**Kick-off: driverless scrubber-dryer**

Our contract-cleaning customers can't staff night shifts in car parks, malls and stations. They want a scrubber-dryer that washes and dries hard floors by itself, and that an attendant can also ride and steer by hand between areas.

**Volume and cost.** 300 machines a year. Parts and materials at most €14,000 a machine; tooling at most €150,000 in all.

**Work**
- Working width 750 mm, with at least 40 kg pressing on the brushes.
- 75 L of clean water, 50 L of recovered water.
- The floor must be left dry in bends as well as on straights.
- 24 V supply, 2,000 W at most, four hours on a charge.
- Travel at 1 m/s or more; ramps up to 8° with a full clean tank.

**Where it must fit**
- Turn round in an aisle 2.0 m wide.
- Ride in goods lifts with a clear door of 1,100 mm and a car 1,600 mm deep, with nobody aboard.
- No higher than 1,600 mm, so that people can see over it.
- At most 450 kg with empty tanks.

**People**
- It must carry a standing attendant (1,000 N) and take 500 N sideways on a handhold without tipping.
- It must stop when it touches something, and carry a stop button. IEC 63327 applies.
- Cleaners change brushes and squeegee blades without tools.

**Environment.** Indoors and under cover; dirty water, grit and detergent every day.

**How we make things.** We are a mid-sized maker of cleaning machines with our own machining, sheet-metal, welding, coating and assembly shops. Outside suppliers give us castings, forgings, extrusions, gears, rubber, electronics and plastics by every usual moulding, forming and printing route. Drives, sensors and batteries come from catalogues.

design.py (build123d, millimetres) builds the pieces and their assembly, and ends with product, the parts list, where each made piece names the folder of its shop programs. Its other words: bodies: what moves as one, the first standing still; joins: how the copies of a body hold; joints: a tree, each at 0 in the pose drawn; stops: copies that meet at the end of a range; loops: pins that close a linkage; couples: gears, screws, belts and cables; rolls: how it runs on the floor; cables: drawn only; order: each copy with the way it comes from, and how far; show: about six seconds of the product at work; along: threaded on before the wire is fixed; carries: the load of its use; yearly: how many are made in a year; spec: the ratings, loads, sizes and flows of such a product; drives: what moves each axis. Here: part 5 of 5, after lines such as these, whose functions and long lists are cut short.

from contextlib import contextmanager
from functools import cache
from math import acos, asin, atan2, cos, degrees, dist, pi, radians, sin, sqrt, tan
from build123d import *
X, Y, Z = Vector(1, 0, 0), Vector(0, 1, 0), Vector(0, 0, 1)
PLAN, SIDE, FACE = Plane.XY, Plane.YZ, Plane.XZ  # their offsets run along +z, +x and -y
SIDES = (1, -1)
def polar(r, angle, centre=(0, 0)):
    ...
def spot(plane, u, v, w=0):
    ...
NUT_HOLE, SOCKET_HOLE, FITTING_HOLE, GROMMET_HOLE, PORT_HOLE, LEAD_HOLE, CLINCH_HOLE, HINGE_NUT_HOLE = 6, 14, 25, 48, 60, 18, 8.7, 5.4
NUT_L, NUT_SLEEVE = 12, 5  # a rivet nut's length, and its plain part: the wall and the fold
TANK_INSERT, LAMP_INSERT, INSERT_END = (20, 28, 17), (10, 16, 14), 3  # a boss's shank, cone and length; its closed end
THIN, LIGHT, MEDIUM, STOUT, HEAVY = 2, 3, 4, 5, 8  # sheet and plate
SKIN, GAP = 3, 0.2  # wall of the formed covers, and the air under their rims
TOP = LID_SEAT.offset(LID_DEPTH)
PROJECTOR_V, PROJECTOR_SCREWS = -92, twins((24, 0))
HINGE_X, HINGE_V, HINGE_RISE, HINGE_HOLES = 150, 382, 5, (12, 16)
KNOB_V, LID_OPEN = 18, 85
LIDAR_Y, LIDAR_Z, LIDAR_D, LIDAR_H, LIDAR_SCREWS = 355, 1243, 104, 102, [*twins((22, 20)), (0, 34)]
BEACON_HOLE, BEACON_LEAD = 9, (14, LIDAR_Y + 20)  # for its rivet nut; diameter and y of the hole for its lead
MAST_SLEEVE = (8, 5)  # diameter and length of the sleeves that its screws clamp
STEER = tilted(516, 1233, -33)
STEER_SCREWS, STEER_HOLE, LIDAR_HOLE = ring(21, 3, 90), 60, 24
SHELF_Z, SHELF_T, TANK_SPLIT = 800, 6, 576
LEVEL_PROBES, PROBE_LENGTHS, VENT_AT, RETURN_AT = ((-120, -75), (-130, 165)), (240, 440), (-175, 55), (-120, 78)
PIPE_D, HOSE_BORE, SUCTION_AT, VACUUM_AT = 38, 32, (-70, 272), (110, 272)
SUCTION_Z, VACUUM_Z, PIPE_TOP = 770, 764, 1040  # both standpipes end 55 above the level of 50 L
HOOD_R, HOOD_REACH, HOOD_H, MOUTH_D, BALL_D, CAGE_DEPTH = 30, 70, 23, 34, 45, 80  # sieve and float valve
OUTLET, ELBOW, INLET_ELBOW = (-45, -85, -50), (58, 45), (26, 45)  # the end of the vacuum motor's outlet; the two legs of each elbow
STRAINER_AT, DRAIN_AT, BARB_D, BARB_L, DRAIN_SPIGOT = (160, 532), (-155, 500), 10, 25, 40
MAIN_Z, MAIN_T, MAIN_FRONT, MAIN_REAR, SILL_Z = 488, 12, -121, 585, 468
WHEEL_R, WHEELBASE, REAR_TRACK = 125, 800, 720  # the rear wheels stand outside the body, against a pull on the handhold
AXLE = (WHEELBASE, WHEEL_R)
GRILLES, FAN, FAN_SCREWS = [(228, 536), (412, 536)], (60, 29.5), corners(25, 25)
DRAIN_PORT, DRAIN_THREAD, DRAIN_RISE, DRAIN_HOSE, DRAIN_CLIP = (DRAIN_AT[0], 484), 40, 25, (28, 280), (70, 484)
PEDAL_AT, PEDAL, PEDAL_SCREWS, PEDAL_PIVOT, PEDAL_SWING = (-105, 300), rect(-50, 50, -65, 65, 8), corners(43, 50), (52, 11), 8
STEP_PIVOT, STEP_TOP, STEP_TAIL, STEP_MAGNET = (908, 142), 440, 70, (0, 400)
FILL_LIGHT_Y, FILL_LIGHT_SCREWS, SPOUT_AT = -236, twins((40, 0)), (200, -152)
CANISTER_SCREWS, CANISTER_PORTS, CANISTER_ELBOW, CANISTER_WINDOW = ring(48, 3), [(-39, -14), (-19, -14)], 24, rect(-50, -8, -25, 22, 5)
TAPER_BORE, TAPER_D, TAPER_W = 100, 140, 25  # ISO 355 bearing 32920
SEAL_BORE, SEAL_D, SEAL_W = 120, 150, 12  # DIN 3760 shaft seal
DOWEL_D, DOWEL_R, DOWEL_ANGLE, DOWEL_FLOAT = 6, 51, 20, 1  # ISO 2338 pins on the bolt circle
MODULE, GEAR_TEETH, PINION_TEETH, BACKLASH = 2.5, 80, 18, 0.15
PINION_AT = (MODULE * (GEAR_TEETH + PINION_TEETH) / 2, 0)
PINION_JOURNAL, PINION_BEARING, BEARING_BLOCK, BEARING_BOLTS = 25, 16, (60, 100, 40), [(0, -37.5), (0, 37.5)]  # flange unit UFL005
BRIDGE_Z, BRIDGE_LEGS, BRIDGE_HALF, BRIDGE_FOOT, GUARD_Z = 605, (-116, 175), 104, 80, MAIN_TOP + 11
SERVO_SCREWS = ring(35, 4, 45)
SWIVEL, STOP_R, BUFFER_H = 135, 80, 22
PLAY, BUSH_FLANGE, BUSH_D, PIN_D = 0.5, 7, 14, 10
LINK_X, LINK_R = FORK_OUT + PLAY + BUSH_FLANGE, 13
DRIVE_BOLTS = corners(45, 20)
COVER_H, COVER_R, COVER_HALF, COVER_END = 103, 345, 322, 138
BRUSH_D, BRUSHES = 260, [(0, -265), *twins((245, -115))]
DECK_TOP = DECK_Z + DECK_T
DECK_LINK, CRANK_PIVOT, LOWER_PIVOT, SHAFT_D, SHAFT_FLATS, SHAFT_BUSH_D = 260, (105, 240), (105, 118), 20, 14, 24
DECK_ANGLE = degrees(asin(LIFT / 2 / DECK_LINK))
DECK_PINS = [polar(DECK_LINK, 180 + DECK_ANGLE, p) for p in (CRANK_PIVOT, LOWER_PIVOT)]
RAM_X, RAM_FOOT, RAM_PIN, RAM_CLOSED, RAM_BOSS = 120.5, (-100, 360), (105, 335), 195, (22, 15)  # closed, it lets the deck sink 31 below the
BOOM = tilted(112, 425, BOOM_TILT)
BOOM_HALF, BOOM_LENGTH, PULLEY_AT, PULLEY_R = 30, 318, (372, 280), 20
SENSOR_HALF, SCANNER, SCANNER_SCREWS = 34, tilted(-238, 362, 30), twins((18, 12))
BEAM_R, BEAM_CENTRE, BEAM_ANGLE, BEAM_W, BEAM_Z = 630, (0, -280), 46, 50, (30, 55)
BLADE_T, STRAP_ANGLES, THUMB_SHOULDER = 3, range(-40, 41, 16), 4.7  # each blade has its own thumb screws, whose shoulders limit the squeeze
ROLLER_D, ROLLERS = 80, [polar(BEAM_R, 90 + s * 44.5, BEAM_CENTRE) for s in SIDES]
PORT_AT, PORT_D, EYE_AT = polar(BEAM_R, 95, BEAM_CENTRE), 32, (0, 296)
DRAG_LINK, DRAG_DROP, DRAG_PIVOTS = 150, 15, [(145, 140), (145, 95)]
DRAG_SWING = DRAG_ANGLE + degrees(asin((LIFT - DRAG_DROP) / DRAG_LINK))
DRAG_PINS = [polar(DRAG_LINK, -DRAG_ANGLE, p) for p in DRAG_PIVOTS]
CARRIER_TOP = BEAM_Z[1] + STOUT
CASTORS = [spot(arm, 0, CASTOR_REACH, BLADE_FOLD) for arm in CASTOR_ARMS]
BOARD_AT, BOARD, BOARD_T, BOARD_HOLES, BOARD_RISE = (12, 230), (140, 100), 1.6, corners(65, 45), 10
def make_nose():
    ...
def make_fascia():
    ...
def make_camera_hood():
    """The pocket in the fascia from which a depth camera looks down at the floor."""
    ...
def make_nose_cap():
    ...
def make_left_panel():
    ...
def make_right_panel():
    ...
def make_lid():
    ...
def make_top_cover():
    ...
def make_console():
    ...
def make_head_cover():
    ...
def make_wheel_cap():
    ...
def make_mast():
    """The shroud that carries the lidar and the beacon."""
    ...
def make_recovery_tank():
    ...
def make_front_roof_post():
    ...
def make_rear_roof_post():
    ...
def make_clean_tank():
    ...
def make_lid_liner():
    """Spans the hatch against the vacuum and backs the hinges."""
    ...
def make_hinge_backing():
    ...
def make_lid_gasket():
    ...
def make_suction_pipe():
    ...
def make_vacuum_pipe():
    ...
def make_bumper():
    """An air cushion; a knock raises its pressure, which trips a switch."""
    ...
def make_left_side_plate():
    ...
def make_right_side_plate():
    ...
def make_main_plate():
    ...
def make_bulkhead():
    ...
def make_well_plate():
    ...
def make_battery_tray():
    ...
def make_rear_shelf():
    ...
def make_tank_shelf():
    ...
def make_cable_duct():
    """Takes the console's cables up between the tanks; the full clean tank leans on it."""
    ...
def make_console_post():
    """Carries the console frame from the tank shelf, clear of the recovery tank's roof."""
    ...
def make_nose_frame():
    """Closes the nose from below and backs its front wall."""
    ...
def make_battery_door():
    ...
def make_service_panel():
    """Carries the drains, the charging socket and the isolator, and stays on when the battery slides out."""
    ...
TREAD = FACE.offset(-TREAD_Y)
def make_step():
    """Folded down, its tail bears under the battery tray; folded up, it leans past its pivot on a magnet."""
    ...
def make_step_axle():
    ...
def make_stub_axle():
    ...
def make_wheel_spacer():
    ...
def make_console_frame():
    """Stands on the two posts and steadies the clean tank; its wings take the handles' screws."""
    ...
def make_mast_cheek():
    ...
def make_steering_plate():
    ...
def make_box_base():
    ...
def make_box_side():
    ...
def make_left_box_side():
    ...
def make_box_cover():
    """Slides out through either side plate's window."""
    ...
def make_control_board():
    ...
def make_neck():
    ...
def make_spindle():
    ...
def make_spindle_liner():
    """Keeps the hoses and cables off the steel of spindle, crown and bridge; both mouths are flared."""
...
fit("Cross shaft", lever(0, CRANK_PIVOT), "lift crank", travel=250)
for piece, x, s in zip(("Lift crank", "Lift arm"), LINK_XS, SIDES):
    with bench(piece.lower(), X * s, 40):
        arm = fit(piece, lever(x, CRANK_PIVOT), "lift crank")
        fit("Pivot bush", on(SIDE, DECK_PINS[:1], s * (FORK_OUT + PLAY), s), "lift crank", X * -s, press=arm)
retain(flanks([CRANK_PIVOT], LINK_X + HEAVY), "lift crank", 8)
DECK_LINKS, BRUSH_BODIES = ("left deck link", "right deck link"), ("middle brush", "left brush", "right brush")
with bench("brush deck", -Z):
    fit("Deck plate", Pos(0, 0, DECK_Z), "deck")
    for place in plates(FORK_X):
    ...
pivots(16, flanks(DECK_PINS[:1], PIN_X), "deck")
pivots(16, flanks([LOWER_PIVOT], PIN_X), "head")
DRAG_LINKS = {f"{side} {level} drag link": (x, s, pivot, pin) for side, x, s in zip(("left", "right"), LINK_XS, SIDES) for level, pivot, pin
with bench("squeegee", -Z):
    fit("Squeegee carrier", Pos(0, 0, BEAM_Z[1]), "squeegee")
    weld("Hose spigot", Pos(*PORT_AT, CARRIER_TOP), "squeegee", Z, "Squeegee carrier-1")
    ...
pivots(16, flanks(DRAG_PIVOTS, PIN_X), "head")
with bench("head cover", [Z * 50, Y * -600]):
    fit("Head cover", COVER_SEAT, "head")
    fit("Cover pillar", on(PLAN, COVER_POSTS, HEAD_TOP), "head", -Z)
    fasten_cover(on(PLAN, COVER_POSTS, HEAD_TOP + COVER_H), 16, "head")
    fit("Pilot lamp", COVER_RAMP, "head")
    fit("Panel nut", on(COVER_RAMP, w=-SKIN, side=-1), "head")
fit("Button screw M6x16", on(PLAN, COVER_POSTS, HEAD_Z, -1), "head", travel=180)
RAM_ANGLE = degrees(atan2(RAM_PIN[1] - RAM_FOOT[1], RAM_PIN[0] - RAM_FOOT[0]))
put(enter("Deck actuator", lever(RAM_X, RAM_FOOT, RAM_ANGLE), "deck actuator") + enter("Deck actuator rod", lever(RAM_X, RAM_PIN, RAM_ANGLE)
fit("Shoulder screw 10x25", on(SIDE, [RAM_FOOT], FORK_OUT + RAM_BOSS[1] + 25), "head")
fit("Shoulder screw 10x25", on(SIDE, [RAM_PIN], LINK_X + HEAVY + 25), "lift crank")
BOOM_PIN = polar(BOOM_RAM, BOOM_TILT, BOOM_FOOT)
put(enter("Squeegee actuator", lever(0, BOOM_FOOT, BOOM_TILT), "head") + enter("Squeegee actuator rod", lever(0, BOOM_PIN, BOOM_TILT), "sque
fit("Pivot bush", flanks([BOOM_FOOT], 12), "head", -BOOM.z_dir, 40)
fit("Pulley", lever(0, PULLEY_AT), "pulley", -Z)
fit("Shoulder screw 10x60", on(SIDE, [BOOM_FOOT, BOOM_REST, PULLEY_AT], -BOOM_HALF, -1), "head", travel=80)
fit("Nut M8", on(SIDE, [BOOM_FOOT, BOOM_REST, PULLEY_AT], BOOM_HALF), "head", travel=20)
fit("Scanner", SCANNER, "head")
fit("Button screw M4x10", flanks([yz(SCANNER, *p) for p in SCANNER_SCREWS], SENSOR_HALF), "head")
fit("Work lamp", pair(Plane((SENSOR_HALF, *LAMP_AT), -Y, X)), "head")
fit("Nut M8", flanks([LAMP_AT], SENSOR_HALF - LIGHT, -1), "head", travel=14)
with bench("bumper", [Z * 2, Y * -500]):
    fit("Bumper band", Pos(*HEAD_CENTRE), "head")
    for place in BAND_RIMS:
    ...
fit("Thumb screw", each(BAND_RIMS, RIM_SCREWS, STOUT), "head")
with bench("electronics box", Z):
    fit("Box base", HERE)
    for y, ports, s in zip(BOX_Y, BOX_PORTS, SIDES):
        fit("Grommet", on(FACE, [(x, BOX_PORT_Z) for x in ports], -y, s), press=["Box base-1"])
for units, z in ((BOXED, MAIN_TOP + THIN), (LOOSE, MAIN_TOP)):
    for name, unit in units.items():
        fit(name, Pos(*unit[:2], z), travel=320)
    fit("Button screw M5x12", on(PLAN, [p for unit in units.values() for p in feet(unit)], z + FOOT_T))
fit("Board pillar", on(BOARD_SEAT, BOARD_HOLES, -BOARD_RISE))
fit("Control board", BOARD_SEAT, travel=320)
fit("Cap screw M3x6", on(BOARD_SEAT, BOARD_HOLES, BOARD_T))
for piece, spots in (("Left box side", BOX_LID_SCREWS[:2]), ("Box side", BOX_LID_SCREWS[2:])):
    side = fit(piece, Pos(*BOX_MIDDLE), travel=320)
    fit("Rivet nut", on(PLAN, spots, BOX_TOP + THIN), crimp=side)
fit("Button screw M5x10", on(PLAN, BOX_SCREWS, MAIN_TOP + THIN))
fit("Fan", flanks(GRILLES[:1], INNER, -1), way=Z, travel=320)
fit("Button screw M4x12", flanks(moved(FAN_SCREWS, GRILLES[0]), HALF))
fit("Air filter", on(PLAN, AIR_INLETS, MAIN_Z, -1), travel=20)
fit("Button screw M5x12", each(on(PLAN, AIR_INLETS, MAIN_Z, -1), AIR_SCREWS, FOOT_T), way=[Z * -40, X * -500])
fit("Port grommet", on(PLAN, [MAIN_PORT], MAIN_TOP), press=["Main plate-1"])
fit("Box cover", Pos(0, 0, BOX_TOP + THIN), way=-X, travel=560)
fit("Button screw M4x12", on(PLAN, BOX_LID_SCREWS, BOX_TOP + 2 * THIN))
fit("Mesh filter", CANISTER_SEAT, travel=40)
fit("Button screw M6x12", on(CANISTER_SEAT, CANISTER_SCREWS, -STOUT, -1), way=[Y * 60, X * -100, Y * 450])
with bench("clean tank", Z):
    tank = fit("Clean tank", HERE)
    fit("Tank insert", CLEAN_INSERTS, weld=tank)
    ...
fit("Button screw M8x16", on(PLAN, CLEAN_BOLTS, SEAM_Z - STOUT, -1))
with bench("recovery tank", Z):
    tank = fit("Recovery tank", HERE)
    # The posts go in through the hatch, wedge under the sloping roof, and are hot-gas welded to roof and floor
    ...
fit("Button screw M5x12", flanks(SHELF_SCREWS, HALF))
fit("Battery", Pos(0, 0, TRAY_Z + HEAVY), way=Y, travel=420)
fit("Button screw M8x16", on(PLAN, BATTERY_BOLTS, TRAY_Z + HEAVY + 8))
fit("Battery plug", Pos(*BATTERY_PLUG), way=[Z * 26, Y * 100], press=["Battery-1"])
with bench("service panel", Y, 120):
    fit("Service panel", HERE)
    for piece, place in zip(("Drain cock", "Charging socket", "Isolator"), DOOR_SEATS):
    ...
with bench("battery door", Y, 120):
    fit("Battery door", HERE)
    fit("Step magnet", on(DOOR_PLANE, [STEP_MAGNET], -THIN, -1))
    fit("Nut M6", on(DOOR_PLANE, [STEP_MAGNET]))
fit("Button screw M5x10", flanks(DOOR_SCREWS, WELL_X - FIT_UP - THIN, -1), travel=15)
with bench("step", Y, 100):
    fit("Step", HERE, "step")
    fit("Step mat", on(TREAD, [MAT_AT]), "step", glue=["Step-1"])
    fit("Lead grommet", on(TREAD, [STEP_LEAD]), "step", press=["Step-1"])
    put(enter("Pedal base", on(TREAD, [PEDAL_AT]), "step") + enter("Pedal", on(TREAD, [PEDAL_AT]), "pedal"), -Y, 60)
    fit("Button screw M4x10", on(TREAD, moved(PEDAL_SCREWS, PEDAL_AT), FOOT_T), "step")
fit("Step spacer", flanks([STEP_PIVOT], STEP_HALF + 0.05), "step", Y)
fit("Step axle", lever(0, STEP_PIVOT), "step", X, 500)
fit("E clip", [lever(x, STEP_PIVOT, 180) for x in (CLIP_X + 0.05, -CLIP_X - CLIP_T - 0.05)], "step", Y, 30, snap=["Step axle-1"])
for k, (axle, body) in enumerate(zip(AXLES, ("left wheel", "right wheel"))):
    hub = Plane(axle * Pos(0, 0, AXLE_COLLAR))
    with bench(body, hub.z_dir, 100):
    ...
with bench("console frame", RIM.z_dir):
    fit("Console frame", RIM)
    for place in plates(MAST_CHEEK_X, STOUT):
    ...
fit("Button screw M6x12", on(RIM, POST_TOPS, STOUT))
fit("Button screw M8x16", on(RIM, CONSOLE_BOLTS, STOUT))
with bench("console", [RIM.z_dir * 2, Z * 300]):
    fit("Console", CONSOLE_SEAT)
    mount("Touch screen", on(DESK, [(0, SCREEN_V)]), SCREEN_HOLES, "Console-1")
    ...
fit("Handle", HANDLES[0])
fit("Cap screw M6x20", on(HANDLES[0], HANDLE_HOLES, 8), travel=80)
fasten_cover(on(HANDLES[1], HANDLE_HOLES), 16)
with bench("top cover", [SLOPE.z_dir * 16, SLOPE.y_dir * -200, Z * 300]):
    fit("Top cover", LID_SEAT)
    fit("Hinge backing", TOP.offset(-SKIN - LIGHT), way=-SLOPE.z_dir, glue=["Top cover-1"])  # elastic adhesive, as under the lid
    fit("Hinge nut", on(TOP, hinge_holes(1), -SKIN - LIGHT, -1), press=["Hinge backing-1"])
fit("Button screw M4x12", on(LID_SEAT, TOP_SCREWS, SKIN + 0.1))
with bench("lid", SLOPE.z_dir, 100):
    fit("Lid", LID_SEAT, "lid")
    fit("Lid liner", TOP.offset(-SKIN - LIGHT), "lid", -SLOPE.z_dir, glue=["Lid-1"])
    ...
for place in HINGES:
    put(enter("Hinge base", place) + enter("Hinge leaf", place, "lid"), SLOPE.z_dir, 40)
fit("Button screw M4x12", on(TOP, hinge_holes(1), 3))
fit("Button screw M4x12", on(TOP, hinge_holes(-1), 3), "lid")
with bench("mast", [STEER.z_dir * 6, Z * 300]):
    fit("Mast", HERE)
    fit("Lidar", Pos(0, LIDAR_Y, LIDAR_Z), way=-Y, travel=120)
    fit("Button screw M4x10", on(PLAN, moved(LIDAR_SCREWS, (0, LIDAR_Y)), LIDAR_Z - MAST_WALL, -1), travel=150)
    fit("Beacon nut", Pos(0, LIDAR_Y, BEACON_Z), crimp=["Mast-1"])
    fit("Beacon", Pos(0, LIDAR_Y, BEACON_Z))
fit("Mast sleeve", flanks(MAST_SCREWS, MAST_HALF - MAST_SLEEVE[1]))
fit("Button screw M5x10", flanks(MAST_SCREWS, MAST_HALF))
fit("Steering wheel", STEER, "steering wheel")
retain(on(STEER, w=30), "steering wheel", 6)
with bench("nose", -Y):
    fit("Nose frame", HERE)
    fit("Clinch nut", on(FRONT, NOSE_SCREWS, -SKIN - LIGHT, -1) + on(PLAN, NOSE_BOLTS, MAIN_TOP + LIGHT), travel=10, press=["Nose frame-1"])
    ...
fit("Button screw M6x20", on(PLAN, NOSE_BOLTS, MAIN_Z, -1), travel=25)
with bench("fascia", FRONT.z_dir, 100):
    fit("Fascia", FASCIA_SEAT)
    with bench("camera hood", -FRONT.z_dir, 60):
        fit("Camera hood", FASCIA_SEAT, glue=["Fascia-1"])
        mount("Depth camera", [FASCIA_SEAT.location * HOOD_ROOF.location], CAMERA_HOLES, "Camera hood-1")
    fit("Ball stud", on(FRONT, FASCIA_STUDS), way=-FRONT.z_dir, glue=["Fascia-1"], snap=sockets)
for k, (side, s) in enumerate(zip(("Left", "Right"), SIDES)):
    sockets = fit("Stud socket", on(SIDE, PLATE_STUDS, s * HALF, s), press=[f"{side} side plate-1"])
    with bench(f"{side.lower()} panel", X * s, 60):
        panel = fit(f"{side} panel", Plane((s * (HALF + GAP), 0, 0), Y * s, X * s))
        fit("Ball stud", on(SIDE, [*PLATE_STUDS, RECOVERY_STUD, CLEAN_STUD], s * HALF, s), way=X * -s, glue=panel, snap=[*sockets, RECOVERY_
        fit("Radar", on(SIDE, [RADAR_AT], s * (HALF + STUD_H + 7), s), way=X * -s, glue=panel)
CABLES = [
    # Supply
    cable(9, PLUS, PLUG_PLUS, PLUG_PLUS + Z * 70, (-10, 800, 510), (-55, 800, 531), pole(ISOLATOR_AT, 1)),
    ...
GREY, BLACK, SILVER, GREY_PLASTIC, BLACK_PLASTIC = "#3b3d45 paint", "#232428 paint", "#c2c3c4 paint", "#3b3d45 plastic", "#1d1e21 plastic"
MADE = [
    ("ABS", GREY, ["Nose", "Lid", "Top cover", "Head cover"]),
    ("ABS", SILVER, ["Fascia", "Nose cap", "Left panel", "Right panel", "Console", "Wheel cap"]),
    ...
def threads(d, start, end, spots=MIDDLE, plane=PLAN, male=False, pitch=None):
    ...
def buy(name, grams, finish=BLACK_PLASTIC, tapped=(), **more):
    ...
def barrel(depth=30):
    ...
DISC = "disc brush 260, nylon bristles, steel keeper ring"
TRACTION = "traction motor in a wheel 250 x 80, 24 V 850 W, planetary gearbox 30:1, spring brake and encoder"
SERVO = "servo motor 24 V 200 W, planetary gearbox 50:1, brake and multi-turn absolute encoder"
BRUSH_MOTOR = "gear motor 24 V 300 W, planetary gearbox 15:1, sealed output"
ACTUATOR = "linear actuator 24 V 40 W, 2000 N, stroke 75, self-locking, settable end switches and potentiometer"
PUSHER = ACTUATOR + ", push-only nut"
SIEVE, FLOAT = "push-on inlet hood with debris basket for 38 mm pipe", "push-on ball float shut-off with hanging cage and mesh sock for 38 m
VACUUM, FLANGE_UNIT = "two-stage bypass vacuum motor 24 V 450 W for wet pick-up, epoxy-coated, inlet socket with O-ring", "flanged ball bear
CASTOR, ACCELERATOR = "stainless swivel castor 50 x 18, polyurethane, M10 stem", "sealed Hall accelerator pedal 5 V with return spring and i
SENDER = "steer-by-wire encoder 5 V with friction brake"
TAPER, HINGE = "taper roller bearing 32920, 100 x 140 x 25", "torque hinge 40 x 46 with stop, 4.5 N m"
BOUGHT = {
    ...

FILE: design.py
    **{name: {"bought": f"ISO7380 {name.split()[-1]}", "finish": "stainless steel"} for name in PLACES if name.startswith("Button screw")},
    **{f"Shoulder screw 10x{n}": buy(f"shoulder screw ISO 7379 10 x {n}, M8, class 12.9, zinc flake", round(14 + 0.6 * n), "zinc steel", threads(8, -n, -n - SHOULDER_THREAD, male=True)) for n in (16, 25, 60)},
    "Nut M6": {"bought": "ISO7040 M6", "finish": "stainless steel"},
    "Nut M8": {"bought": "ISO7040 M8", "finish": "stainless steel"},
    "Nut M4": {"bought": "ISO10511 M4", "finish": "stainless steel"},
    "Nut M10": {"bought": "ISO7040 M10", "finish": "stainless steel"},
    "Axle nut": {"bought": "ISO7040 M20"},
    "Thin nut M8": {"bought": "ISO4035 M8", "finish": "stainless steel"},
    "Switch nut": {"bought": "ISO4035 M12x1"},
    "Clinch nut": {"bought": "CLINCH M6"},
    "Hinge nut": {"bought": "CLINCH M4"},
    "Thin nut M10": {"bought": "ISO4035 M10", "finish": "stainless steel"},
    "Thumb screw": buy("stainless knurled thumb screw M6 x 10 with shoulder 8 x 4.7", 18, "stainless steel", threads(6, -THUMB_SHOULDER, -THUMB_SHOULDER - 10, male=True)),
    "E clip": {"bought": "DIN6799 12"},
    "Mast sleeve": buy("stainless spacer sleeve 5.3 x 8 x 5", 1, "stainless steel"),
    "Step spacer": buy("nylon spacer 16.5 x 24 x 7", 2, material="PA6"),
    "Rope keeper": buy("spring pin ISO 8752 5 x 60, black zinc flake", 6, BLACK),
    "Dowel": {"bought": "ISO2338 6x16"},
    "Magnet": {"bought": "MAGNET 20x8"},
    "Wheel bearing inner": {"bought": "BEARING 6205"},
    "Wheel bearing outer": {"bought": "BEARING 6205"},
    "Cover washer": buy("stainless washer ISO 7093 6.4 x 18 x 1.6", 3, "stainless steel"),
    "Washer M6": buy("stainless shaft-end washer 6.4 x 23 x 2", 6, "stainless steel"),
    "Washer M8": buy("stainless shaft-end washer 8.4 x 30 x 2", 10, "stainless steel"),
    "Panel nut": buy("panel nut M22 x 1", 8, "brass", threads(22, 0, 5, pitch=1)),
    "Lock nut": buy("self-locking shaft nut KM20, M100 x 2", 700, "steel", threads(TAPER_BORE, 0, 18, pitch=2)),
    "Rivet nut": buy("sealed closed-end rivet nut M4, flush head, grip to 3", 1, "stainless steel", threads(4, -NUT_SLEEVE, 1 - NUT_L)),
    "Tank insert": buy("blind spin-weld boss with brass insert M8", 12, GREY_PLASTIC, threads(8, 0, INSERT_END - TANK_INSERT[2]), material="HDPE"),
    "Lamp insert": buy("blind spin-weld boss with brass insert M4", 3, GREY_PLASTIC, threads(4, 0, INSERT_END - LAMP_INSERT[2]), material="HDPE"),
    "Cover pillar": buy("hexagon pillar M6 x 100, tapped at both ends", 65, "stainless steel", threads(6, 0, 15) + threads(6, 100, 85)),
    "Board pillar": buy("hexagon pillar M3 x 10, male-female", 2, "brass", threads(3, 0, -8, male=True) + threads(3, 10, 2.5)),
    "Key": buy("parallel key DIN 6885 A 8 x 7 x 22", 9, "steel"),
    "Eye bolt": buy("stainless eye bolt M6", 25, "stainless steel", threads(6, 0, -13, male=True)),
    "Ball stud": buy("bond-on ball stud 9 mm", 3, material="PA6"),
    "Stud socket": buy("closed rubber socket for a 9 mm ball stud", 2, "black rubber", material="rubber NBR"),
    "Grommet": buy("rubber grommet 38 x 48", 16, "black rubber", material="rubber NBR"),
    "Buffer": buy("steel stop pin 20 x 22 with polyurethane sleeve and M10 stud", 45, "steel", threads(10, 0, -16, male=True)),
    "Step magnet": buy("coated pot magnet 31 x 6, 90 N, M6 stud", 26, tapped=threads(6, 0, -12, male=True)),
    "Ball knob": buy("ball knob 46 with stem and M8 stud", 90, tapped=threads(8, 0, -22, male=True)),
    "Lid knob": buy("mushroom knob 26 with M4 stud", 7, tapped=threads(4, 0, -10, male=True)),
    "Hinge base": buy(HINGE, 22),
    "Hinge leaf": buy(HINGE, 20),
    "Handle": buy("bridge handle, 124 centres", 90, material="PA6-GF30"),
    "Swivel bearing cup": buy(TAPER, 400, "steel"),
    "Swivel bearing cone": buy(TAPER, 750, "steel"),
    "Swivel seal": buy("shaft seal DIN 3760 120 x 150 x 12", 105, "black rubber", material="rubber NBR"),
    "Rear wheel": buy("wheel 250 x 58, polyurethane tread on an iron centre, 500 kg", 6500, "#55575a plastic", material="cast iron"),
    "Guide wheel": buy("polyurethane guide wheel 80 x 24, plain bore 10", 120, "#45474b rubber"),
    "Castor stem": buy(CASTOR, 70, "stainless steel", threads(10, CASTOR_RACE[1], CASTOR_STEM, male=True)),
    "Castor fork": buy(CASTOR, 60, "stainless steel"),
    "Castor wheel": buy(CASTOR, 35, "#45474b rubber"),
    "Pinion bearing": buy(FLANGE_UNIT, 150, "zinc steel"),
    "Pinion bearing ring": buy(FLANGE_UNIT, 45, "steel"),
    "Pedal base": buy(ACCELERATOR, 180),
    "Pedal": buy(ACCELERATOR, 120),
    "Step mat": buy("self-adhesive presence switch mat 24 V, two contacts, ribbed", 150, "black rubber"),
    "Fan": buy("fan 60 x 25, 24 V 4 W, 60 m3/h, with M4 inserts and foam collar", 90, tapped=threads(4, 0, 10, FAN_SCREWS)),
    "Air filter": buy("splash louvre 176 x 48 with filter mat", 45, material="PP"),

    "Traction motor": buy(TRACTION, 15000, BLACK, [t for s in SIDES for t in threads(10, s * TRACTION_HALF, s * (TRACTION_HALF - 20), DRIVE_BOLTS)]),
    "Drive wheel": buy(TRACTION, 9000, "#45474b rubber"),
    "Steering servo": buy(SERVO, 2700, BLACK, threads(5, 0, 12, SERVO_SCREWS)),
    "Servo shaft": buy(SERVO, 140, "steel", threads(6, 0.5, 17)),
    "Brush motor": buy(BRUSH_MOTOR, 6500, BLACK),
    "Brush shaft": buy(BRUSH_MOTOR, 160, "stainless steel", threads(6, 0.5, 17)),
    "Brush": buy(DISC, 1300, "#2b2c30 plastic"),
    "Brush keeper": buy(DISC, 130, "zinc steel", material="galvanised steel DX51D"),
    "Deck actuator": buy(PUSHER, 1100, "#8b8d92 paint"),
    "Deck actuator rod": buy(PUSHER, 200, "stainless steel"),
    "Squeegee actuator": buy(ACTUATOR, 1100, BLACK),
    "Squeegee actuator rod": buy(ACTUATOR, 200, "stainless steel"),
    "Steering sender": buy(SENDER, 450, tapped=threads(5, 0, -12, STEER_SCREWS)),
    "Steering shaft": buy(SENDER, 80, "steel", threads(6, 29.5, 13)),
    "Steering wheel": buy("three-spoke steering wheel 305, polyurethane", 1100),
    "Lidar": buy("3D lidar, 16 lines, 12 V 9 W", 870, "#23303f plastic", threads(4, 0, 9, LIDAR_SCREWS)),
    "Beacon": buy("LED beacon 24 V 3 W, M6 stud and foot gasket", 130, "#1f6fe0 plastic", threads(6, 0, -7, male=True)),
    "Beacon nut": buy("closed-end rivet nut M6, flush head", 2, "stainless steel", threads(6, 0, -8)),
    "Scanner": buy("2D lidar 12 V 4 W", 250, tapped=[t for s in SIDES for t in threads(4, s * SCANNER_HALF, s * (SCANNER_HALF - 10), SCANNER_SCREWS, SIDE)]),
    "Work lamp": buy("LED work lamp 24 V 6 W on an M8 stalk", 260, "#55575c paint", threads(8, 0, -14, male=True)),
    "Depth camera": buy("depth camera, USB 5 V 2 W", 75),
    "Radar": buy("77 GHz radar module 12 V 2 W, self-adhesive", 60),
    "Projector": buy("blue floor spot lamp 24 V 6 W", 110, SILVER, threads(4, 0, 9, PROJECTOR_SCREWS)),
    "Fill light": buy("twin LED lamp 24 V 4 W", 140, tapped=threads(4, 0, -9, FILL_LIGHT_SCREWS)),
    "Light bar": buy("blue LED light bar 24 V 2 W, sealed", 35, "#2a55ff plastic"),
    "Touch screen": buy("touch screen 9 inch, 12 V 6 W, with gasket and speaker", 750),
    "Stop button": buy("emergency stop switch 22 mm, two NC contacts", 60, "#c8281e plastic", barrel()),
    "Key switch": buy("key switch 22 mm, 24 V 10 A", 50, tapped=barrel()),
    "Direction switch": buy("forward and reverse toggle switch 22 mm, 5 V", 30, tapped=barrel()),
    "Isolator": buy("battery isolator switch 24 V 200 A", 180, "#c8281e plastic", barrel()),
    "Charging socket": buy("charging socket 24 V 60 A with sprung sealing cap", 110, tapped=barrel()),
    "Limit switch": buy("inductive limit switch M12 x 1, 24 V, NPN, 4 mm range", 30, "stainless steel", threads(12, 0, 45, male=True, pitch=1)),
    "Air switch": buy("air-wave bumper switch 24 V, NC", 12),
    "Recovery level sensor": buy("push-in float level sensor 240 mm, reed chain 0 to 190 ohm", 60),
    "Clean level sensor": buy("push-in float level sensor 440 mm, reed chain 0 to 190 ohm", 90),
    "Junction box": buy("sealed junction box 24 V with nine keyed M12 sockets of 4 A", 300),
    "Battery": buy("LiFePO4 battery 24 V 240 Ah in a steel case, with BMS protection, 200 A fuse and thermistor", 55000, BLACK),
    "Battery plug": buy("keyed two-pole battery plug 175 A", 160, "#c8281e plastic"),
    "Computer": buy("fanless navigation computer 12 V 45 W with inertial unit, network switch, modem and watchdog contact", 1900, "aluminium"),
    "Servo driver": buy("two-axis servo driver 24 V, 100 A and 30 A peak, CAN", 800, "aluminium"),
    "Brush driver": buy("four-channel motor driver 24 V, 30 A a channel, CAN", 700, "aluminium"),
    "Converter": buy("DC-DC converter 24 V to 12 V 120 W", 300, "aluminium"),
    "Safety relay": buy("configurable two-channel safety relay 24 V, contacts 8 A", 200, "#e0b81e plastic"),
    "Contactor": buy("contactor 24 V 200 A with precharge", 550),
    "Main fuse": buy("fuse block 32 V: main 150 A, charging 60 A, board 15 A, converter 7.5 A, key 2 A", 220),
    "Key relay": buy("two-pole relay 24 V 30 A", 90),
    "Solution pump": buy("diaphragm pump 24 V 30 W, 3 L/min", 650),
    "Recycling pump": buy("diaphragm pump 24 V 30 W for dirty water", 650),
    "Water valve": buy("solenoid valve 24 V 6 W", 180),
    "Doser": buy("peristaltic dosing pump 24 V 5 W", 200),
    "Detergent can": buy("detergent can 1 L with foot", 170, "white plastic"),
    "Vacuum motor": buy(VACUUM, 2700, "zinc steel"),
    "Vacuum motor ring": buy(VACUUM, 1, "black rubber", material="rubber NBR"),
    "Filter bank": buy("three-cartridge water filter: 100 um, 50 um and polishing", 1500, "#2d62b0 plastic"),
    "Mesh filter": buy("water filter with a stainless mesh cartridge and two 10 mm elbow barbs, bulkhead mount", 900, tapped=threads(6, 0, 12, CANISTER_SCREWS)),
    "Sieve": buy(SIEVE, 120, "#e0d01e plastic", material="PP"),
    "Sieve ring": buy(SIEVE, 1, "black rubber", material="rubber NBR"),
    "Float valve": buy(FLOAT, 120, "#e0d01e plastic", material="PP"),
    "Float valve ring": buy(FLOAT, 1, "black rubber", material="rubber NBR"),
    "Float ball": buy(FLOAT, 12, "white plastic", material="PP"),
    "Strainer": buy("push-in suction strainer 19 mm with 10 mm hose barb", 12, material="PP"),
    "Return fitting": buy("push-in tank fitting 19 mm with 10 mm hose barb", 6, material="PP"),
    "Drain spigot": buy("spin-weld hose spigot 38 mm", 18, material="HDPE"),
    "Drain elbow": buy("swivel bulkhead elbow for 32 mm hose, M40 x 1.5", 60, tapped=threads(DRAIN_THREAD, 0, -12, male=True, pitch=1.5), material="PP"),
    "Drain nut": buy("panel nut M40 x 1.5", 8, tapped=threads(DRAIN_THREAD, 0, 7, pitch=1.5)),
    "Drain hose": buy("stretch drain hose 32 x 38 with cuff and pinch cap", 130, "black rubber", material="rubber NBR"),
    "Hose holder": buy("spring clip for 38 mm hose", 6, material="PA6"),
    "Tank fitting": buy("push-in tank fitting 19 mm with 8 mm hose barb", 6, material="PP"),
    "Drain fitting": buy("push-in tank fitting 19 mm with 17 mm hose barb", 6, material="PP"),
    "Tank seal": buy("top-hat tank grommet 19 x 25", 4, "black rubber", material="rubber NBR"),
    "Port grommet": buy("rubber grommet 50 x 60", 18, "black rubber", material="rubber NBR"),
    "Lead grommet": buy("rubber grommet 12 x 18", 2, "black rubber", material="rubber NBR"),
    "Hose cuff": buy("push-on swivel cuff for 38 mm hose", 20, "black rubber", material="rubber NBR"),
    "Exhaust elbow": buy("push-on elbow cuff for 38 mm hose", 45, "black rubber", material="rubber EPDM"),
    "Inlet elbow": buy("push-on swivel elbow cuff for 38 mm hose", 45, "black rubber", material="rubber NBR"),
    "Filler cap": buy("vented filler plug 40 mm", 40, "black rubber", material="rubber EPDM"),
    "Drain cock": buy("drain cock 16 mm, bulkhead M22", 60, tapped=barrel(22)),
    "Fill spout": buy("dock filling spout with check valve, bulkhead M22", 50, tapped=barrel(18)),
    "Manifold": buy("three-way hose manifold on an M8 stud", 30, tapped=threads(8, 0, -HEAVY, male=True)),
    "Pilot lamp": buy("red LED pilot lamp 22 mm, 24 V 0.5 W", 15, "#c8281e plastic", barrel(16)),
    "Nozzle": buy("swivel elbow hose nozzle M8", 18, "brass", threads(8, 0, -HEAVY, male=True)),
}


# ---------------------------------------------------------------- joints


def hinge(name, base, moves, point, axis, **more):
    return {"name": name, "type": "hinge", "on": base, "moves": moves, "at": point, "axis": axis, **more}


def swung(point, pivot, angle):
    return polar(dist(point, pivot), degrees(atan2(point[1] - pivot[1], point[0] - pivot[0])) + angle, pivot)


def rope(eye):
    """The rope's length from the back of the pulley to an eye."""
    d = dist(eye, PULLEY_AT)
    return sqrt(d**2 - PULLEY_R**2) - PULLEY_R * (atan2(eye[1] - PULLEY_AT[1], eye[0] - PULLEY_AT[0]) + acos(PULLEY_R / d))


DECK_STROKE = round(dist(swung(RAM_PIN, CRANK_PIVOT, -2 * DECK_ANGLE), RAM_FOOT) - dist(RAM_PIN, RAM_FOOT), 1)
ROPE_EYE, ROPE_SLANT = (EYE_AT[1], CARRIER_TOP + 29), 12
LIFTED_EYE = [e + b - a for e, a, b in zip(ROPE_EYE, DRAG_PINS[0], swung(DRAG_PINS[0], DRAG_PIVOTS[0], DRAG_SWING))]
ROPE_STROKE = round((rope(ROPE_EYE) - rope(LIFTED_EYE)) / cos(radians(ROPE_SLANT)))
FLOAT_LIFT = round(CAGE_DEPTH - THIN - BALL_D / 2 - sqrt(BALL_D**2 - MOUTH_D**2) / 2, 2)
FIRST_DRAG, *OTHER_DRAGS = DRAG_LINKS
JOINTS = [
    hinge("swivel", "chassis", "head", (0, 0, MAIN_Z), Z, range=[-SWIVEL, SWIVEL]),
    hinge("steering pinion", "chassis", "pinion", (*PINION_AT, BRIDGE_Z), Z),
    hinge("traction", "head", "drive wheel", (0, 0, WHEEL_R), X),
    hinge("deck actuator foot", "head", "deck actuator", (RAM_X, *RAM_FOOT), X),
    {"name": "deck lift", "type": "slide", "on": "deck actuator", "moves": "deck rod", "at": (RAM_X, *RAM_PIN), "axis": (0, *polar(1, RAM_ANGLE)), "range": [0, DECK_STROKE]},
    hinge("lift crank", "head", "lift crank", (0, *CRANK_PIVOT), X),
    hinge("deck pivot", "lift crank", "deck", (0, *DECK_PINS[0]), X),
    *[hinge(body, "head", body, (x, *LOWER_PIVOT), X) for body, x in zip(DECK_LINKS, LINK_XS)],
    *[hinge(body, "deck", body, (*centre, DECK_TOP), Z) for body, centre in zip(BRUSH_BODIES, BRUSHES)],
    {"name": "squeegee lift", "type": "slide", "on": "head", "moves": "squeegee rod", "at": (0, *BOOM_PIN), "axis": -BOOM.y_dir, "range": [0, ROPE_STROKE]},
    *[hinge(body, "head", body, (x, *pivot), X) for body, (x, s, pivot, pin) in DRAG_LINKS.items()],
    hinge("squeegee pivot", FIRST_DRAG, "squeegee", (LINK_X, *DRAG_PINS[0]), X),
    hinge("pulley", "head", "pulley", (0, *PULLEY_AT), X),
    *[hinge(f"{side} tip roller", "squeegee", f"{side} tip roller", (*p, BEAM_Z[1]), Z) for side, p in zip(("right", "left"), ROLLERS)],
    *[hinge(f"{side} castor", "squeegee", f"{side} castor", foot + Z * CASTOR_RACE[0], Z) for side, foot in zip(("left", "right"), CASTORS)],
    *[hinge(f"{side} trail wheel", f"{side} castor", f"{side} trail wheel", foot + (0, *CASTOR_AXLE), X) for side, foot in zip(("left", "right"), CASTORS)],
    *[hinge(f"{side} wheel", "chassis", f"{side} wheel", (s * REAR_TRACK / 2, *AXLE), X) for side, s in zip(("left", "right"), SIDES)],
    hinge("steering wheel", "chassis", "steering wheel", STEER.origin, STEER.z_dir, holds_by=["Steering sender-1", "Steering shaft-1"]),
    hinge("lid", "chassis", "lid", spot(TOP, 0, HINGE_V, HINGE_RISE), -X, range=[0, LID_OPEN], holds_by=["Hinge base-1", "Hinge leaf-1"]),
    hinge("step", "chassis", "step", (0, *STEP_PIVOT), -X, range=[0, 90], holds_by="hand"),  # folded up, the magnet holds it with 23 N m
    hinge("pedal", "step", "pedal", spot(TREAD, PEDAL_AT[0], PEDAL_AT[1] + PEDAL_PIVOT[0], PEDAL_PIVOT[1]), X, range=[0, PEDAL_SWING], holds_by="hand"),
    {"name": "float", "type": "slide", "on": "chassis", "moves": "float", "at": PLACES["Float ball"][0].position, "axis": Z, "range": [0, FLOAT_LIFT], "holds_by": "load"},
]


def copies(name, piece):
    return [place * piece for place in PLACES[name]]


if __name__ == "__main__":
    assembly = Compound(children=[
        *copies("Main plate", make_main_plate()),  # Main plate
        *copies("Bulkhead", make_bulkhead()),  # Bulkhead
        *copies("Well plate", make_well_plate()),  # Well plate
        *copies("Battery tray", make_battery_tray()),  # Battery tray
        *copies("Rear shelf", make_rear_shelf()),  # Rear shelf
        *copies("Left side plate", make_left_side_plate()),  # Left side plate
        *copies("Right side plate", make_right_side_plate()),  # Right side plate
        *copies("Stub axle", make_stub_axle()),  # Stub axle
        *copies("Axle nut", make_nut(20, 30, 18, 6)),  # Axle nut
        *copies("Neck", make_neck()),  # Neck
        *copies("Cap screw M8x25", make_cap_screw(8, 25)),  # Cap screw M8x25
        *copies("Swivel bearing cup", make_bearing_cup()),  # Swivel bearing cup
        *copies("Swivel bearing cone", make_bearing_cone()),  # Swivel bearing cone
        *copies("Swivel seal", make_ring(SEAL_BORE, SEAL_D, SEAL_W)),  # Swivel seal
        *copies("Spindle", make_spindle()),  # Spindle
        *copies("Spindle liner", make_spindle_liner()),  # Spindle liner
        *copies("Key", make_key()),  # Key
        *copies("Swivel gear", make_swivel_gear()),  # Swivel gear
        *copies("Lock nut", make_lock_nut()),  # Lock nut
        *copies("Buffer", make_buffer()),  # Buffer
        *copies("Bearing block", make_bearing_block()),  # Bearing block
        *copies("Pinion bearing", make_pinion_bearing()),  # Pinion bearing
        *copies("Pinion bearing ring", make_ring(PINION_JOURNAL, 33.9, PINION_BEARING - 1)),  # Pinion bearing ring
        *copies("Cap screw M8x60", make_cap_screw(8, 60)),  # Cap screw M8x60
        *copies("Servo bridge", make_servo_bridge()),  # Servo bridge
        *copies("Cap screw M10x20", make_cap_screw(10, 20)),  # Cap screw M10x20
        *copies("Nut M10", make_nut(10, 16, 8.4, 3)),  # Nut M10
        *copies("Limit switch", make_pin(12, 45)),  # Limit switch
        *copies("Switch nut", make_nut(12, 18, 6)),  # Switch nut
        *copies("Button screw M8x16", make_button_screw(8, 16)),  # Button screw M8x16
        *copies("Servo plate", make_servo_plate()),  # Servo plate
        *copies("Steering servo", make_steering_servo()),  # Steering servo
        *copies("Servo shaft", make_servo_shaft()),  # Servo shaft
        *copies("Button screw M5x12", make_button_screw(5, 12)),  # Button screw M5x12
        *copies("Pinion", make_pinion()),  # Pinion
        *copies("Washer M6", make_ring(6.4, 23, 2)),  # Washer M6
        *copies("Button screw M6x16", make_button_screw(6, 16)),  # Button screw M6x16
        *copies("Button screw M5x10", make_button_screw(5, 10)),  # Button screw M5x10
        *copies("Gear guard", make_gear_guard()),  # Gear guard
        *copies("Dowel", make_pin(DOWEL_D, 16)),  # Dowel
        *copies("Crown", make_crown()),  # Crown
        *copies("Fork plate", make_fork_plate()),  # Fork plate
        *copies("Actuator boss", make_actuator_boss()),  # Actuator boss
        *copies("Front web", make_front_web()),  # Front web
        *copies("Rear web", make_rear_web()),  # Rear web
        *copies("Boom", make_boom()),  # Boom
        *copies("Boom ear", make_boom_ear()),  # Boom ear
        *copies("Rope keeper", make_rope_keeper()),  # Rope keeper
        *copies("Sensor bracket", make_sensor_bracket()),  # Sensor bracket
        *copies("Head plate", make_head_plate()),  # Head plate
        *copies("Bumper band", make_bumper_band()),  # Bumper band
        *copies("Band rim", make_band_rim()),  # Band rim
        *copies("Thumb screw", make_thumb_screw()),  # Thumb screw
        *copies("Cap screw M8x20", make_cap_screw(8, 20)),  # Cap screw M8x20
        *copies("Junction box", make_junction_box()),  # Junction box
        *copies("Traction motor", make_traction_motor()),  # Traction motor
        *copies("Drive wheel", make_drive_wheel()),  # Drive wheel
        *copies("Button screw M10x25", make_button_screw(10, 25)),  # Button screw M10x25
        *copies("Apron", make_apron()),  # Apron
        *copies("Bumper", make_bumper()),  # Bumper
        *copies("Air switch", make_air_switch()),  # Air switch
        *copies("Shaft bush", make_shaft_bush()),  # Shaft bush
        *copies("Cross shaft", make_cross_shaft()),  # Cross shaft
        *copies("Lift crank", make_lift_crank()),  # Lift crank
        *copies("Pivot bush", make_pivot_bush()),  # Pivot bush
        *copies("Lift arm", make_lift_arm()),  # Lift arm
        *copies("Washer M8", make_ring(8.4, 30, 2)),  # Washer M8
        *copies("Deck plate", make_deck_plate()),  # Deck plate
        *copies("Deck lug", make_deck_lug()),  # Deck lug
        *copies("Deck link", make_deck_link()),  # Deck link
        *copies("Shoulder screw 10x16", make_shoulder_screw(16)),  # Shoulder screw 10x16
        *copies("Thin nut M8", make_nut(8, 13, 4)),  # Thin nut M8
        *copies("Nozzle", make_nozzle()),  # Nozzle
        *copies("Manifold", make_manifold()),  # Manifold
        *copies("Brush motor", make_brush_motor()),  # Brush motor
        *copies("Brush shaft", make_brush_shaft()),  # Brush shaft
        *copies("Cap screw M6x16", make_cap_screw(6, 16)),  # Cap screw M6x16
        *copies("Brush hub", make_brush_hub()),  # Brush hub
        *copies("Magnet", make_pin(20, 8)),  # Magnet
        *copies("Cap screw M8x10", make_cap_screw(8, 10)),  # Cap screw M8x10
        *copies("Brush keeper", make_brush_keeper()),  # Brush keeper
        *copies("Brush", make_brush()),  # Brush
        *copies("Skirt holder", make_skirt_holder()),  # Skirt holder
        *copies("Skirt", make_skirt()),  # Skirt
        *copies("Skirt strap", make_skirt_strap()),  # Skirt strap
        *copies("Button screw M4x12", make_button_screw(4, 12)),  # Button screw M4x12
        *copies("Nut M4", make_nut(4, 7, 3.2, 1.8)),  # Nut M4
        *copies("Squeegee carrier", make_squeegee_carrier()),  # Squeegee carrier
        *copies("Hose spigot", make_hose_spigot()),  # Hose spigot
        *copies("Squeegee lug", make_squeegee_lug()),  # Squeegee lug
        *copies("Eye bolt", make_eye_bolt()),  # Eye bolt
        *copies("Nut M6", make_nut(6, 10, 5.2, 1.8)),  # Nut M6
        *copies("Hose cuff", make_hose_cuff()),  # Hose cuff
        *copies("Squeegee beam", make_squeegee_beam()),  # Squeegee beam
        *copies("Tip block", make_tip_block()),  # Tip block
        *copies("Front blade", make_front_blade()),  # Front blade
        *copies("Front strap", make_front_strap()),  # Front strap
        *copies("Rear blade", make_rear_blade()),  # Rear blade
        *copies("Rear strap", make_rear_strap()),  # Rear strap
        *copies("Castor arm", make_castor_arm()),  # Castor arm
        *copies("Castor stem", make_castor_stem()),  # Castor stem
        *copies("Castor fork", make_castor_fork()),  # Castor fork
        *copies("Castor wheel", make_castor_wheel()),  # Castor wheel
        *copies("Thin nut M10", make_nut(10, 16, 5)),  # Thin nut M10
        *copies("Guide wheel", make_guide_wheel()),  # Guide wheel
        *copies("Shoulder screw 10x25", make_shoulder_screw(25)),  # Shoulder screw 10x25
        *copies("Ball knob", make_ball_knob()),  # Ball knob
        *copies("Drag link", make_drag_link()),  # Drag link
        *copies("Head cover", make_head_cover()),  # Head cover
        *copies("Cover pillar", make_pillar(6, 10, COVER_H - SKIN, -15)),  # Cover pillar
        *copies("Cover washer", make_ring(6.4, 18, 1.6)),  # Cover washer
        *copies("Pilot lamp", make_pilot_lamp()),  # Pilot lamp
        *copies("Panel nut", make_nut(22, 27, 5)),  # Panel nut
        *copies("Button screw M6x12", make_button_screw(6, 12)),  # Button screw M6x12
        *copies("Deck actuator", make_actuator()),  # Deck actuator
        *copies("Deck actuator rod", make_actuator_rod()),  # Deck actuator rod
        *copies("Squeegee actuator", make_actuator()),  # Squeegee actuator
        *copies("Squeegee actuator rod", make_actuator_rod()),  # Squeegee actuator rod
        *copies("Pulley", make_pulley()),  # Pulley
        *copies("Shoulder screw 10x60", make_shoulder_screw(60)),  # Shoulder screw 10x60
        *copies("Nut M8", make_nut(8, 13, 6.8, 2.4)),  # Nut M8

        *copies("Scanner", make_scanner()),  # Scanner
        *copies("Button screw M4x10", make_button_screw(4, 10)),  # Button screw M4x10
        *copies("Work lamp", make_work_lamp()),  # Work lamp
        *copies("Box base", make_box_base()),  # Box base
        *copies("Grommet", make_grommet()),  # Grommet
        *copies("Computer", make_unit("Computer")),  # Computer
        *copies("Servo driver", make_unit("Servo driver")),  # Servo driver
        *copies("Brush driver", make_unit("Brush driver")),  # Brush driver
        *copies("Converter", make_unit("Converter")),  # Converter
        *copies("Safety relay", make_unit("Safety relay")),  # Safety relay
        *copies("Contactor", make_unit("Contactor")),  # Contactor
        *copies("Main fuse", make_unit("Main fuse")),  # Main fuse
        *copies("Key relay", make_unit("Key relay")),  # Key relay
        *copies("Solution pump", make_unit("Solution pump")),  # Solution pump
        *copies("Recycling pump", make_unit("Recycling pump")),  # Recycling pump
        *copies("Water valve", make_unit("Water valve")),  # Water valve
        *copies("Doser", make_unit("Doser")),  # Doser
        *copies("Detergent can", make_unit("Detergent can")),  # Detergent can
        *copies("Board pillar", make_pillar(3, 5.5, BOARD_RISE, 8)),  # Board pillar
        *copies("Control board", make_control_board()),  # Control board
        *copies("Cap screw M3x6", make_cap_screw(3, 6)),  # Cap screw M3x6
        *copies("Box side", make_box_side()),  # Box side
        *copies("Left box side", make_left_box_side()),  # Left box side
        *copies("Fan", make_fan()),  # Fan
        *copies("Air filter", make_air_filter()),  # Air filter
        *copies("Rivet nut", make_rivet_nut()),  # Rivet nut
        *copies("Port grommet", make_port_grommet()),  # Port grommet
        *copies("Box cover", make_box_cover()),  # Box cover
        *copies("Mesh filter", make_mesh_filter()),  # Mesh filter
        *copies("Clean tank", make_clean_tank()),  # Clean tank
        *copies("Tank insert", make_insert(8, TANK_INSERT)),  # Tank insert
        *copies("Lamp insert", make_insert(4, LAMP_INSERT)),  # Lamp insert
        *copies("Tank seal", make_tank_seal()),  # Tank seal
        *copies("Tank fitting", make_fitting(8)),  # Tank fitting
        *copies("Drain fitting", make_fitting(17)),  # Drain fitting
        *copies("Return fitting", make_fitting(BARB_D)),  # Return fitting
        *copies("Strainer", make_strainer()),  # Strainer
        *copies("Drain spigot", make_drain_spigot()),  # Drain spigot
        *copies("Clean level sensor", make_level_sensor(PROBE_LENGTHS[1])),  # Clean level sensor
        *copies("Filler cap", make_filler_cap()),  # Filler cap
        *copies("Stud socket", make_stud_socket()),  # Stud socket
        *copies("Light bar", make_light_bar()),  # Light bar
        *copies("Recovery tank", make_recovery_tank()),  # Recovery tank
        *copies("Front roof post", make_front_roof_post()),  # Front roof post
        *copies("Rear roof post", make_rear_roof_post()),  # Rear roof post
        *copies("Recovery level sensor", make_level_sensor(PROBE_LENGTHS[0])),  # Recovery level sensor
        *copies("Suction pipe", make_suction_pipe()),  # Suction pipe
        *copies("Sieve ring", make_collar_ring()),  # Sieve ring
        *copies("Sieve", make_sieve()),  # Sieve
        *copies("Vacuum pipe", make_vacuum_pipe()),  # Vacuum pipe
        *copies("Float valve ring", make_collar_ring()),  # Float valve ring
        *copies("Float valve", make_float_valve()),  # Float valve
        *copies("Float ball", make_float_ball()),  # Float ball
        *copies("Tank shelf", make_tank_shelf()),  # Tank shelf
        *copies("Cable duct", make_cable_duct()),  # Cable duct
        *copies("Console post", make_console_post()),  # Console post
        *copies("Vacuum motor", make_vacuum_motor()),  # Vacuum motor
        *copies("Vacuum motor ring", make_collar_ring()),  # Vacuum motor ring
        *copies("Inlet elbow", make_elbow(*INLET_ELBOW)),  # Inlet elbow
        *copies("Exhaust elbow", make_elbow(*ELBOW)),  # Exhaust elbow
        *copies("Filter bank", make_filter_bank()),  # Filter bank
        *copies("Battery", make_battery()),  # Battery
        *copies("Battery plug", make_battery_plug()),  # Battery plug
        *copies("Service panel", make_service_panel()),  # Service panel
        *copies("Drain cock", make_drain_cock()),  # Drain cock
        *copies("Drain elbow", make_drain_elbow()),  # Drain elbow
        *copies("Drain hose", make_drain_hose()),  # Drain hose
        *copies("Hose holder", make_hose_holder()),  # Hose holder
        *copies("Drain nut", make_nut(DRAIN_THREAD, 50, 7)),  # Drain nut
        *copies("Charging socket", make_charging_socket()),  # Charging socket
        *copies("Isolator", make_isolator()),  # Isolator
        *copies("Battery door", make_battery_door()),  # Battery door
        *copies("Step magnet", make_step_magnet()),  # Step magnet
        *copies("Step", make_step()),  # Step
        *copies("Step mat", make_step_mat()),  # Step mat
        *copies("Lead grommet", make_lead_grommet()),  # Lead grommet
        *copies("Pedal base", make_pedal_base()),  # Pedal base
        *copies("Pedal", make_pedal()),  # Pedal
        *copies("Step spacer", make_ring(16.5, 24, BUSH_FLANGE)),  # Step spacer
        *copies("Step axle", make_step_axle()),  # Step axle
        *copies("E clip", make_e_clip()),  # E clip
        *copies("Rear wheel", make_rear_wheel()),  # Rear wheel
        *copies("Wheel bearing outer", make_ring(34, 52, 15)),  # Wheel bearing outer
        *copies("Wheel bearing inner", make_ring(25, 33.6, 15)),  # Wheel bearing inner
        *copies("Wheel spacer", make_wheel_spacer()),  # Wheel spacer
        *copies("Wheel cap", make_wheel_cap()),  # Wheel cap
        *copies("Ball stud", make_ball_stud()),  # Ball stud
        *copies("Console frame", make_console_frame()),  # Console frame
        *copies("Mast cheek", make_mast_cheek()),  # Mast cheek
        *copies("Steering plate", make_steering_plate()),  # Steering plate
        *copies("Steering sender", make_steering_sender()),  # Steering sender
        *copies("Steering shaft", make_steering_shaft()),  # Steering shaft
        *copies("Button screw M5x16", make_button_screw(5, 16)),  # Button screw M5x16
        *copies("Clinch nut", make_clinch_nut(6, CLINCH_HOLE, 11, 4)),  # Clinch nut
        *copies("Console", make_console()),  # Console
        *copies("Touch screen", make_touch_screen()),  # Touch screen
        *copies("Stop button", make_stop_button()),  # Stop button
        *copies("Key switch", make_key_switch()),  # Key switch
        *copies("Direction switch", make_direction_switch()),  # Direction switch
        *copies("Handle", make_handle()),  # Handle
        *copies("Cap screw M6x20", make_cap_screw(6, 20)),  # Cap screw M6x20
        *copies("Top cover", make_top_cover()),  # Top cover
        *copies("Hinge backing", make_hinge_backing()),  # Hinge backing
        *copies("Hinge nut", make_clinch_nut(4, HINGE_NUT_HOLE, 7.9, 2)),  # Hinge nut
        *copies("Lid", make_lid()),  # Lid
        *copies("Lid liner", make_lid_liner()),  # Lid liner
        *copies("Lid knob", make_lid_knob()),  # Lid knob
        *copies("Lid gasket", make_lid_gasket()),  # Lid gasket
        *copies("Hinge base", make_hinge_base()),  # Hinge base
        *copies("Hinge leaf", make_hinge_leaf()),  # Hinge leaf
        *copies("Mast", make_mast()),  # Mast
        *copies("Lidar", make_lidar()),  # Lidar
        *copies("Beacon nut", make_blind_nut(6, BEACON_HOLE, 9)),  # Beacon nut
        *copies("Beacon", make_beacon()),  # Beacon
        *copies("Mast sleeve", make_ring(5.3, *MAST_SLEEVE)),  # Mast sleeve
        *copies("Steering wheel", make_steering_wheel()),  # Steering wheel
        *copies("Nose frame", make_nose_frame()),  # Nose frame
        *copies("Fill light", make_fill_light()),  # Fill light
        *copies("Fill spout", make_fill_spout()),  # Fill spout
        *copies("Nose", make_nose()),  # Nose
        *copies("Depth camera", make_depth_camera()),  # Depth camera
        *copies("Nose cap", make_nose_cap()),  # Nose cap
        *copies("Projector", make_projector()),  # Projector
        *copies("Button screw M6x20", make_button_screw(6, 20)),  # Button screw M6x20
        *copies("Fascia", make_fascia()),  # Fascia
        *copies("Camera hood", make_camera_hood()),  # Camera hood
        *copies("Left panel", make_left_panel()),  # Left panel
        *copies("Radar", make_radar()),  # Radar
        *copies("Right panel", make_right_panel()),  # Right panel
    ])

product = {
    "name": "Driverless scrubber-dryer, 750 mm",
    "yearly": 300,
    "pieces": {name: {"folder": name.lower().replace(" ", "_"), "material": material, "finish": finish} for material, finish, names in MADE for name in names} | BOUGHT,
    "bodies": BODIES,
    "joins": JOINS,
    "joints": JOINTS,
    "stops": [
        {"joint": "step", "at": 0, "between": ["Step-1", "Step magnet-1"]},
        {"joint": "step", "at": 90, "between": ["Step-1", "Battery tray-1"]},
        {"joint": "pedal", "at": PEDAL_SWING, "between": ["Pedal-1", "Pedal base-1"]},
        *[{"joint": "float", "at": end, "between": ["Float ball-1", "Float valve-1"]} for end in (0, FLOAT_LIFT)],
        {"joint": "lid", "at": LID_OPEN, "between": ["Hinge leaf-1", "Hinge base-1"]},
    ],
    "loops": [
        {"between": ["deck rod", "lift crank"], "at": (LINK_X, *RAM_PIN), "axis": X},
        *[{"between": [body, "deck"], "at": (x, *DECK_PINS[1]), "axis": X} for body, x in zip(DECK_LINKS, LINK_XS)],
        *[{"between": [body, "squeegee"], "at": (DRAG_LINKS[body][0], *DRAG_LINKS[body][3]), "axis": X} for body in OTHER_DRAGS],
    ],
    "couples": [
        {"follows": "steering pinion", "drive": "swivel", "ratio": -GEAR_TEETH / PINION_TEETH, "between": ["Pinion-1", "Swivel gear-1"]},
        {"follows": "squeegee pivot", "drive": "squeegee lift", "ratio": -DRAG_SWING / ROPE_STROKE, "cable": True},  # the mean ratio; the rope only pulls
    ],
    "rolls": {"along": -Y, "wheels": [["traction", "Drive wheel-1"], ["left wheel", "Rear wheel-1"], ["right wheel", "Rear wheel-2"]], "driven_by": "traction"},
    "drives": [
        {"joint": "swivel", "by": ["Steering servo-1", "Servo shaft-1"], "rated": 100, "peak": 200, "speed": 60, "brake": True},  # 0.64 N m x 222 x 0.7
        {"joint": "traction", "by": ["Traction motor-1", "Drive wheel-1"], "rated": 88, "peak": 200, "speed": 505, "brake": True},  # 3.2 N m x 30 x 0.92; 1.1 m/s
        {"joint": "deck lift", "by": ["Deck actuator-1", "Deck actuator rod-1"], "rated": 2000, "peak": 2500, "speed": 7, "brake": True},  # in both actuators a self-locking screw does the brake's work
        {"joint": "squeegee lift", "by": ["Squeegee actuator-1", "Squeegee actuator rod-1"], "rated": 2000, "peak": 2500, "speed": 10, "brake": True},
        *[{"joint": body, "by": [f"Brush motor-{k}", f"Brush shaft-{k}"], "rated": 13, "peak": 26, "speed": 1200} for k, body in enumerate(BRUSH_BODIES, 1)],  # 0.96 N m x 15 x 0.9
    ],
    # Supply: battery 24 V 240 Ah (29.2 V on charge) > plug > isolator > fuse block, in 25 mm2; the charging socket has its own 60 A fuse there.
    #   24 V drive rail, 70 A, behind the 150 A fuse and the contactor: servo driver (traction 35 A, 100 A peak, and steering 10 A, 30 A peak, each
    #   with its brake output and encoder input) and brush driver (three brushes of 13 A, vacuum motor 19 A); the drivers limit the sum to 1670 W.
    #   24 V control rail, 8.3 A, behind a 15 A fuse and one pole of the key relay: control board, safety relay and fans.
    #   12 V, 10 A, from the converter, behind a 7.5 A fuse and the other pole: computer, lidars, radars and screen; the cameras take 5 V by USB.
    # Control board, on CAN with the computer and both drivers: two actuators, two pumps, doser, valve and lamps out;
    #   level sensors, pedal, direction switch, limit switches, steering encoder and the state of the stop circuit in.
    # Stop: the stop button, both bumper switches and the computer's watchdog open the safety relay's two channels, and so does a lowered step
    #   with nobody on its mat. It drops the contactor, which takes the supply from all drives, sets the spring brakes and shuts the valve.
    #   The computer stays on; the key resets. With the step down the machine travels only while the pedal is held, and brakes when it is let go.
    # Air: two fans draw it in through the louvres under the box, over computer and drivers, and blow it out through the side plates' grilles.
    "cables": CABLES,
    "order": ORDER,
    "show": [
        {"move": {"deck lift": DECK_STROKE, "squeegee lift": ROPE_STROKE}, "seconds": 0.8},
        {"move": {"deck lift": 0, "squeegee lift": 0}, "light": True, "seconds": 0.8},
        {"move": {"traction": 240, "middle brush": 1080, "left brush": -1080, "right brush": 1080}, "seconds": 1.6, "steady": True},
        {"move": {"swivel": SWIVEL, "steering wheel": 180, "middle brush": 1800, "left brush": -1800, "right brush": 1800}, "seconds": 1.2},
        {"move": {"swivel": -SWIVEL, "steering wheel": -180, "middle brush": 2880, "left brush": -2880, "right brush": 2880}, "seconds": 1.8},
        {"move": {"swivel": 0, "steering wheel": 0, "middle brush": 3600, "left brush": -3600, "right brush": 3600}, "seconds": 1},
    ],
    "carries": [{"on": ["Rear shelf-1"], "newtons": 740}, {"on": ["Tank shelf-1"], "newtons": 490}],  # 75 L clean, 50 L recovered
    "spec": {
        "size": [963, 1381, 1417], "grams": 407000, "volts": 24, "watts": 2000, "run_hours": 4,
        "loads": [{"joint": "step", "newtons": 1000}, {"on": "Handle-1", "newtons": 500, "way": X}],
        "flows": [
            {"of": "water", "in": (*PORT_AT, BEAM_Z[0] + 5), "out": (*PORT_AT, CARRIER_TOP + SPIGOT_H - 5), "bore": 28},
            {"of": "water", "in": (*SUCTION_AT, SUCTION_Z + 5), "out": (*SUCTION_AT, PIPE_TOP - 5), "bore": 28},
            {"of": "water", "in": (*DRAIN_AT, SHELF_Z + 5), "out": (*DRAIN_AT, SHELF_Z - DRAIN_SPIGOT + 5), "bore": 28},
        ],
    },
}
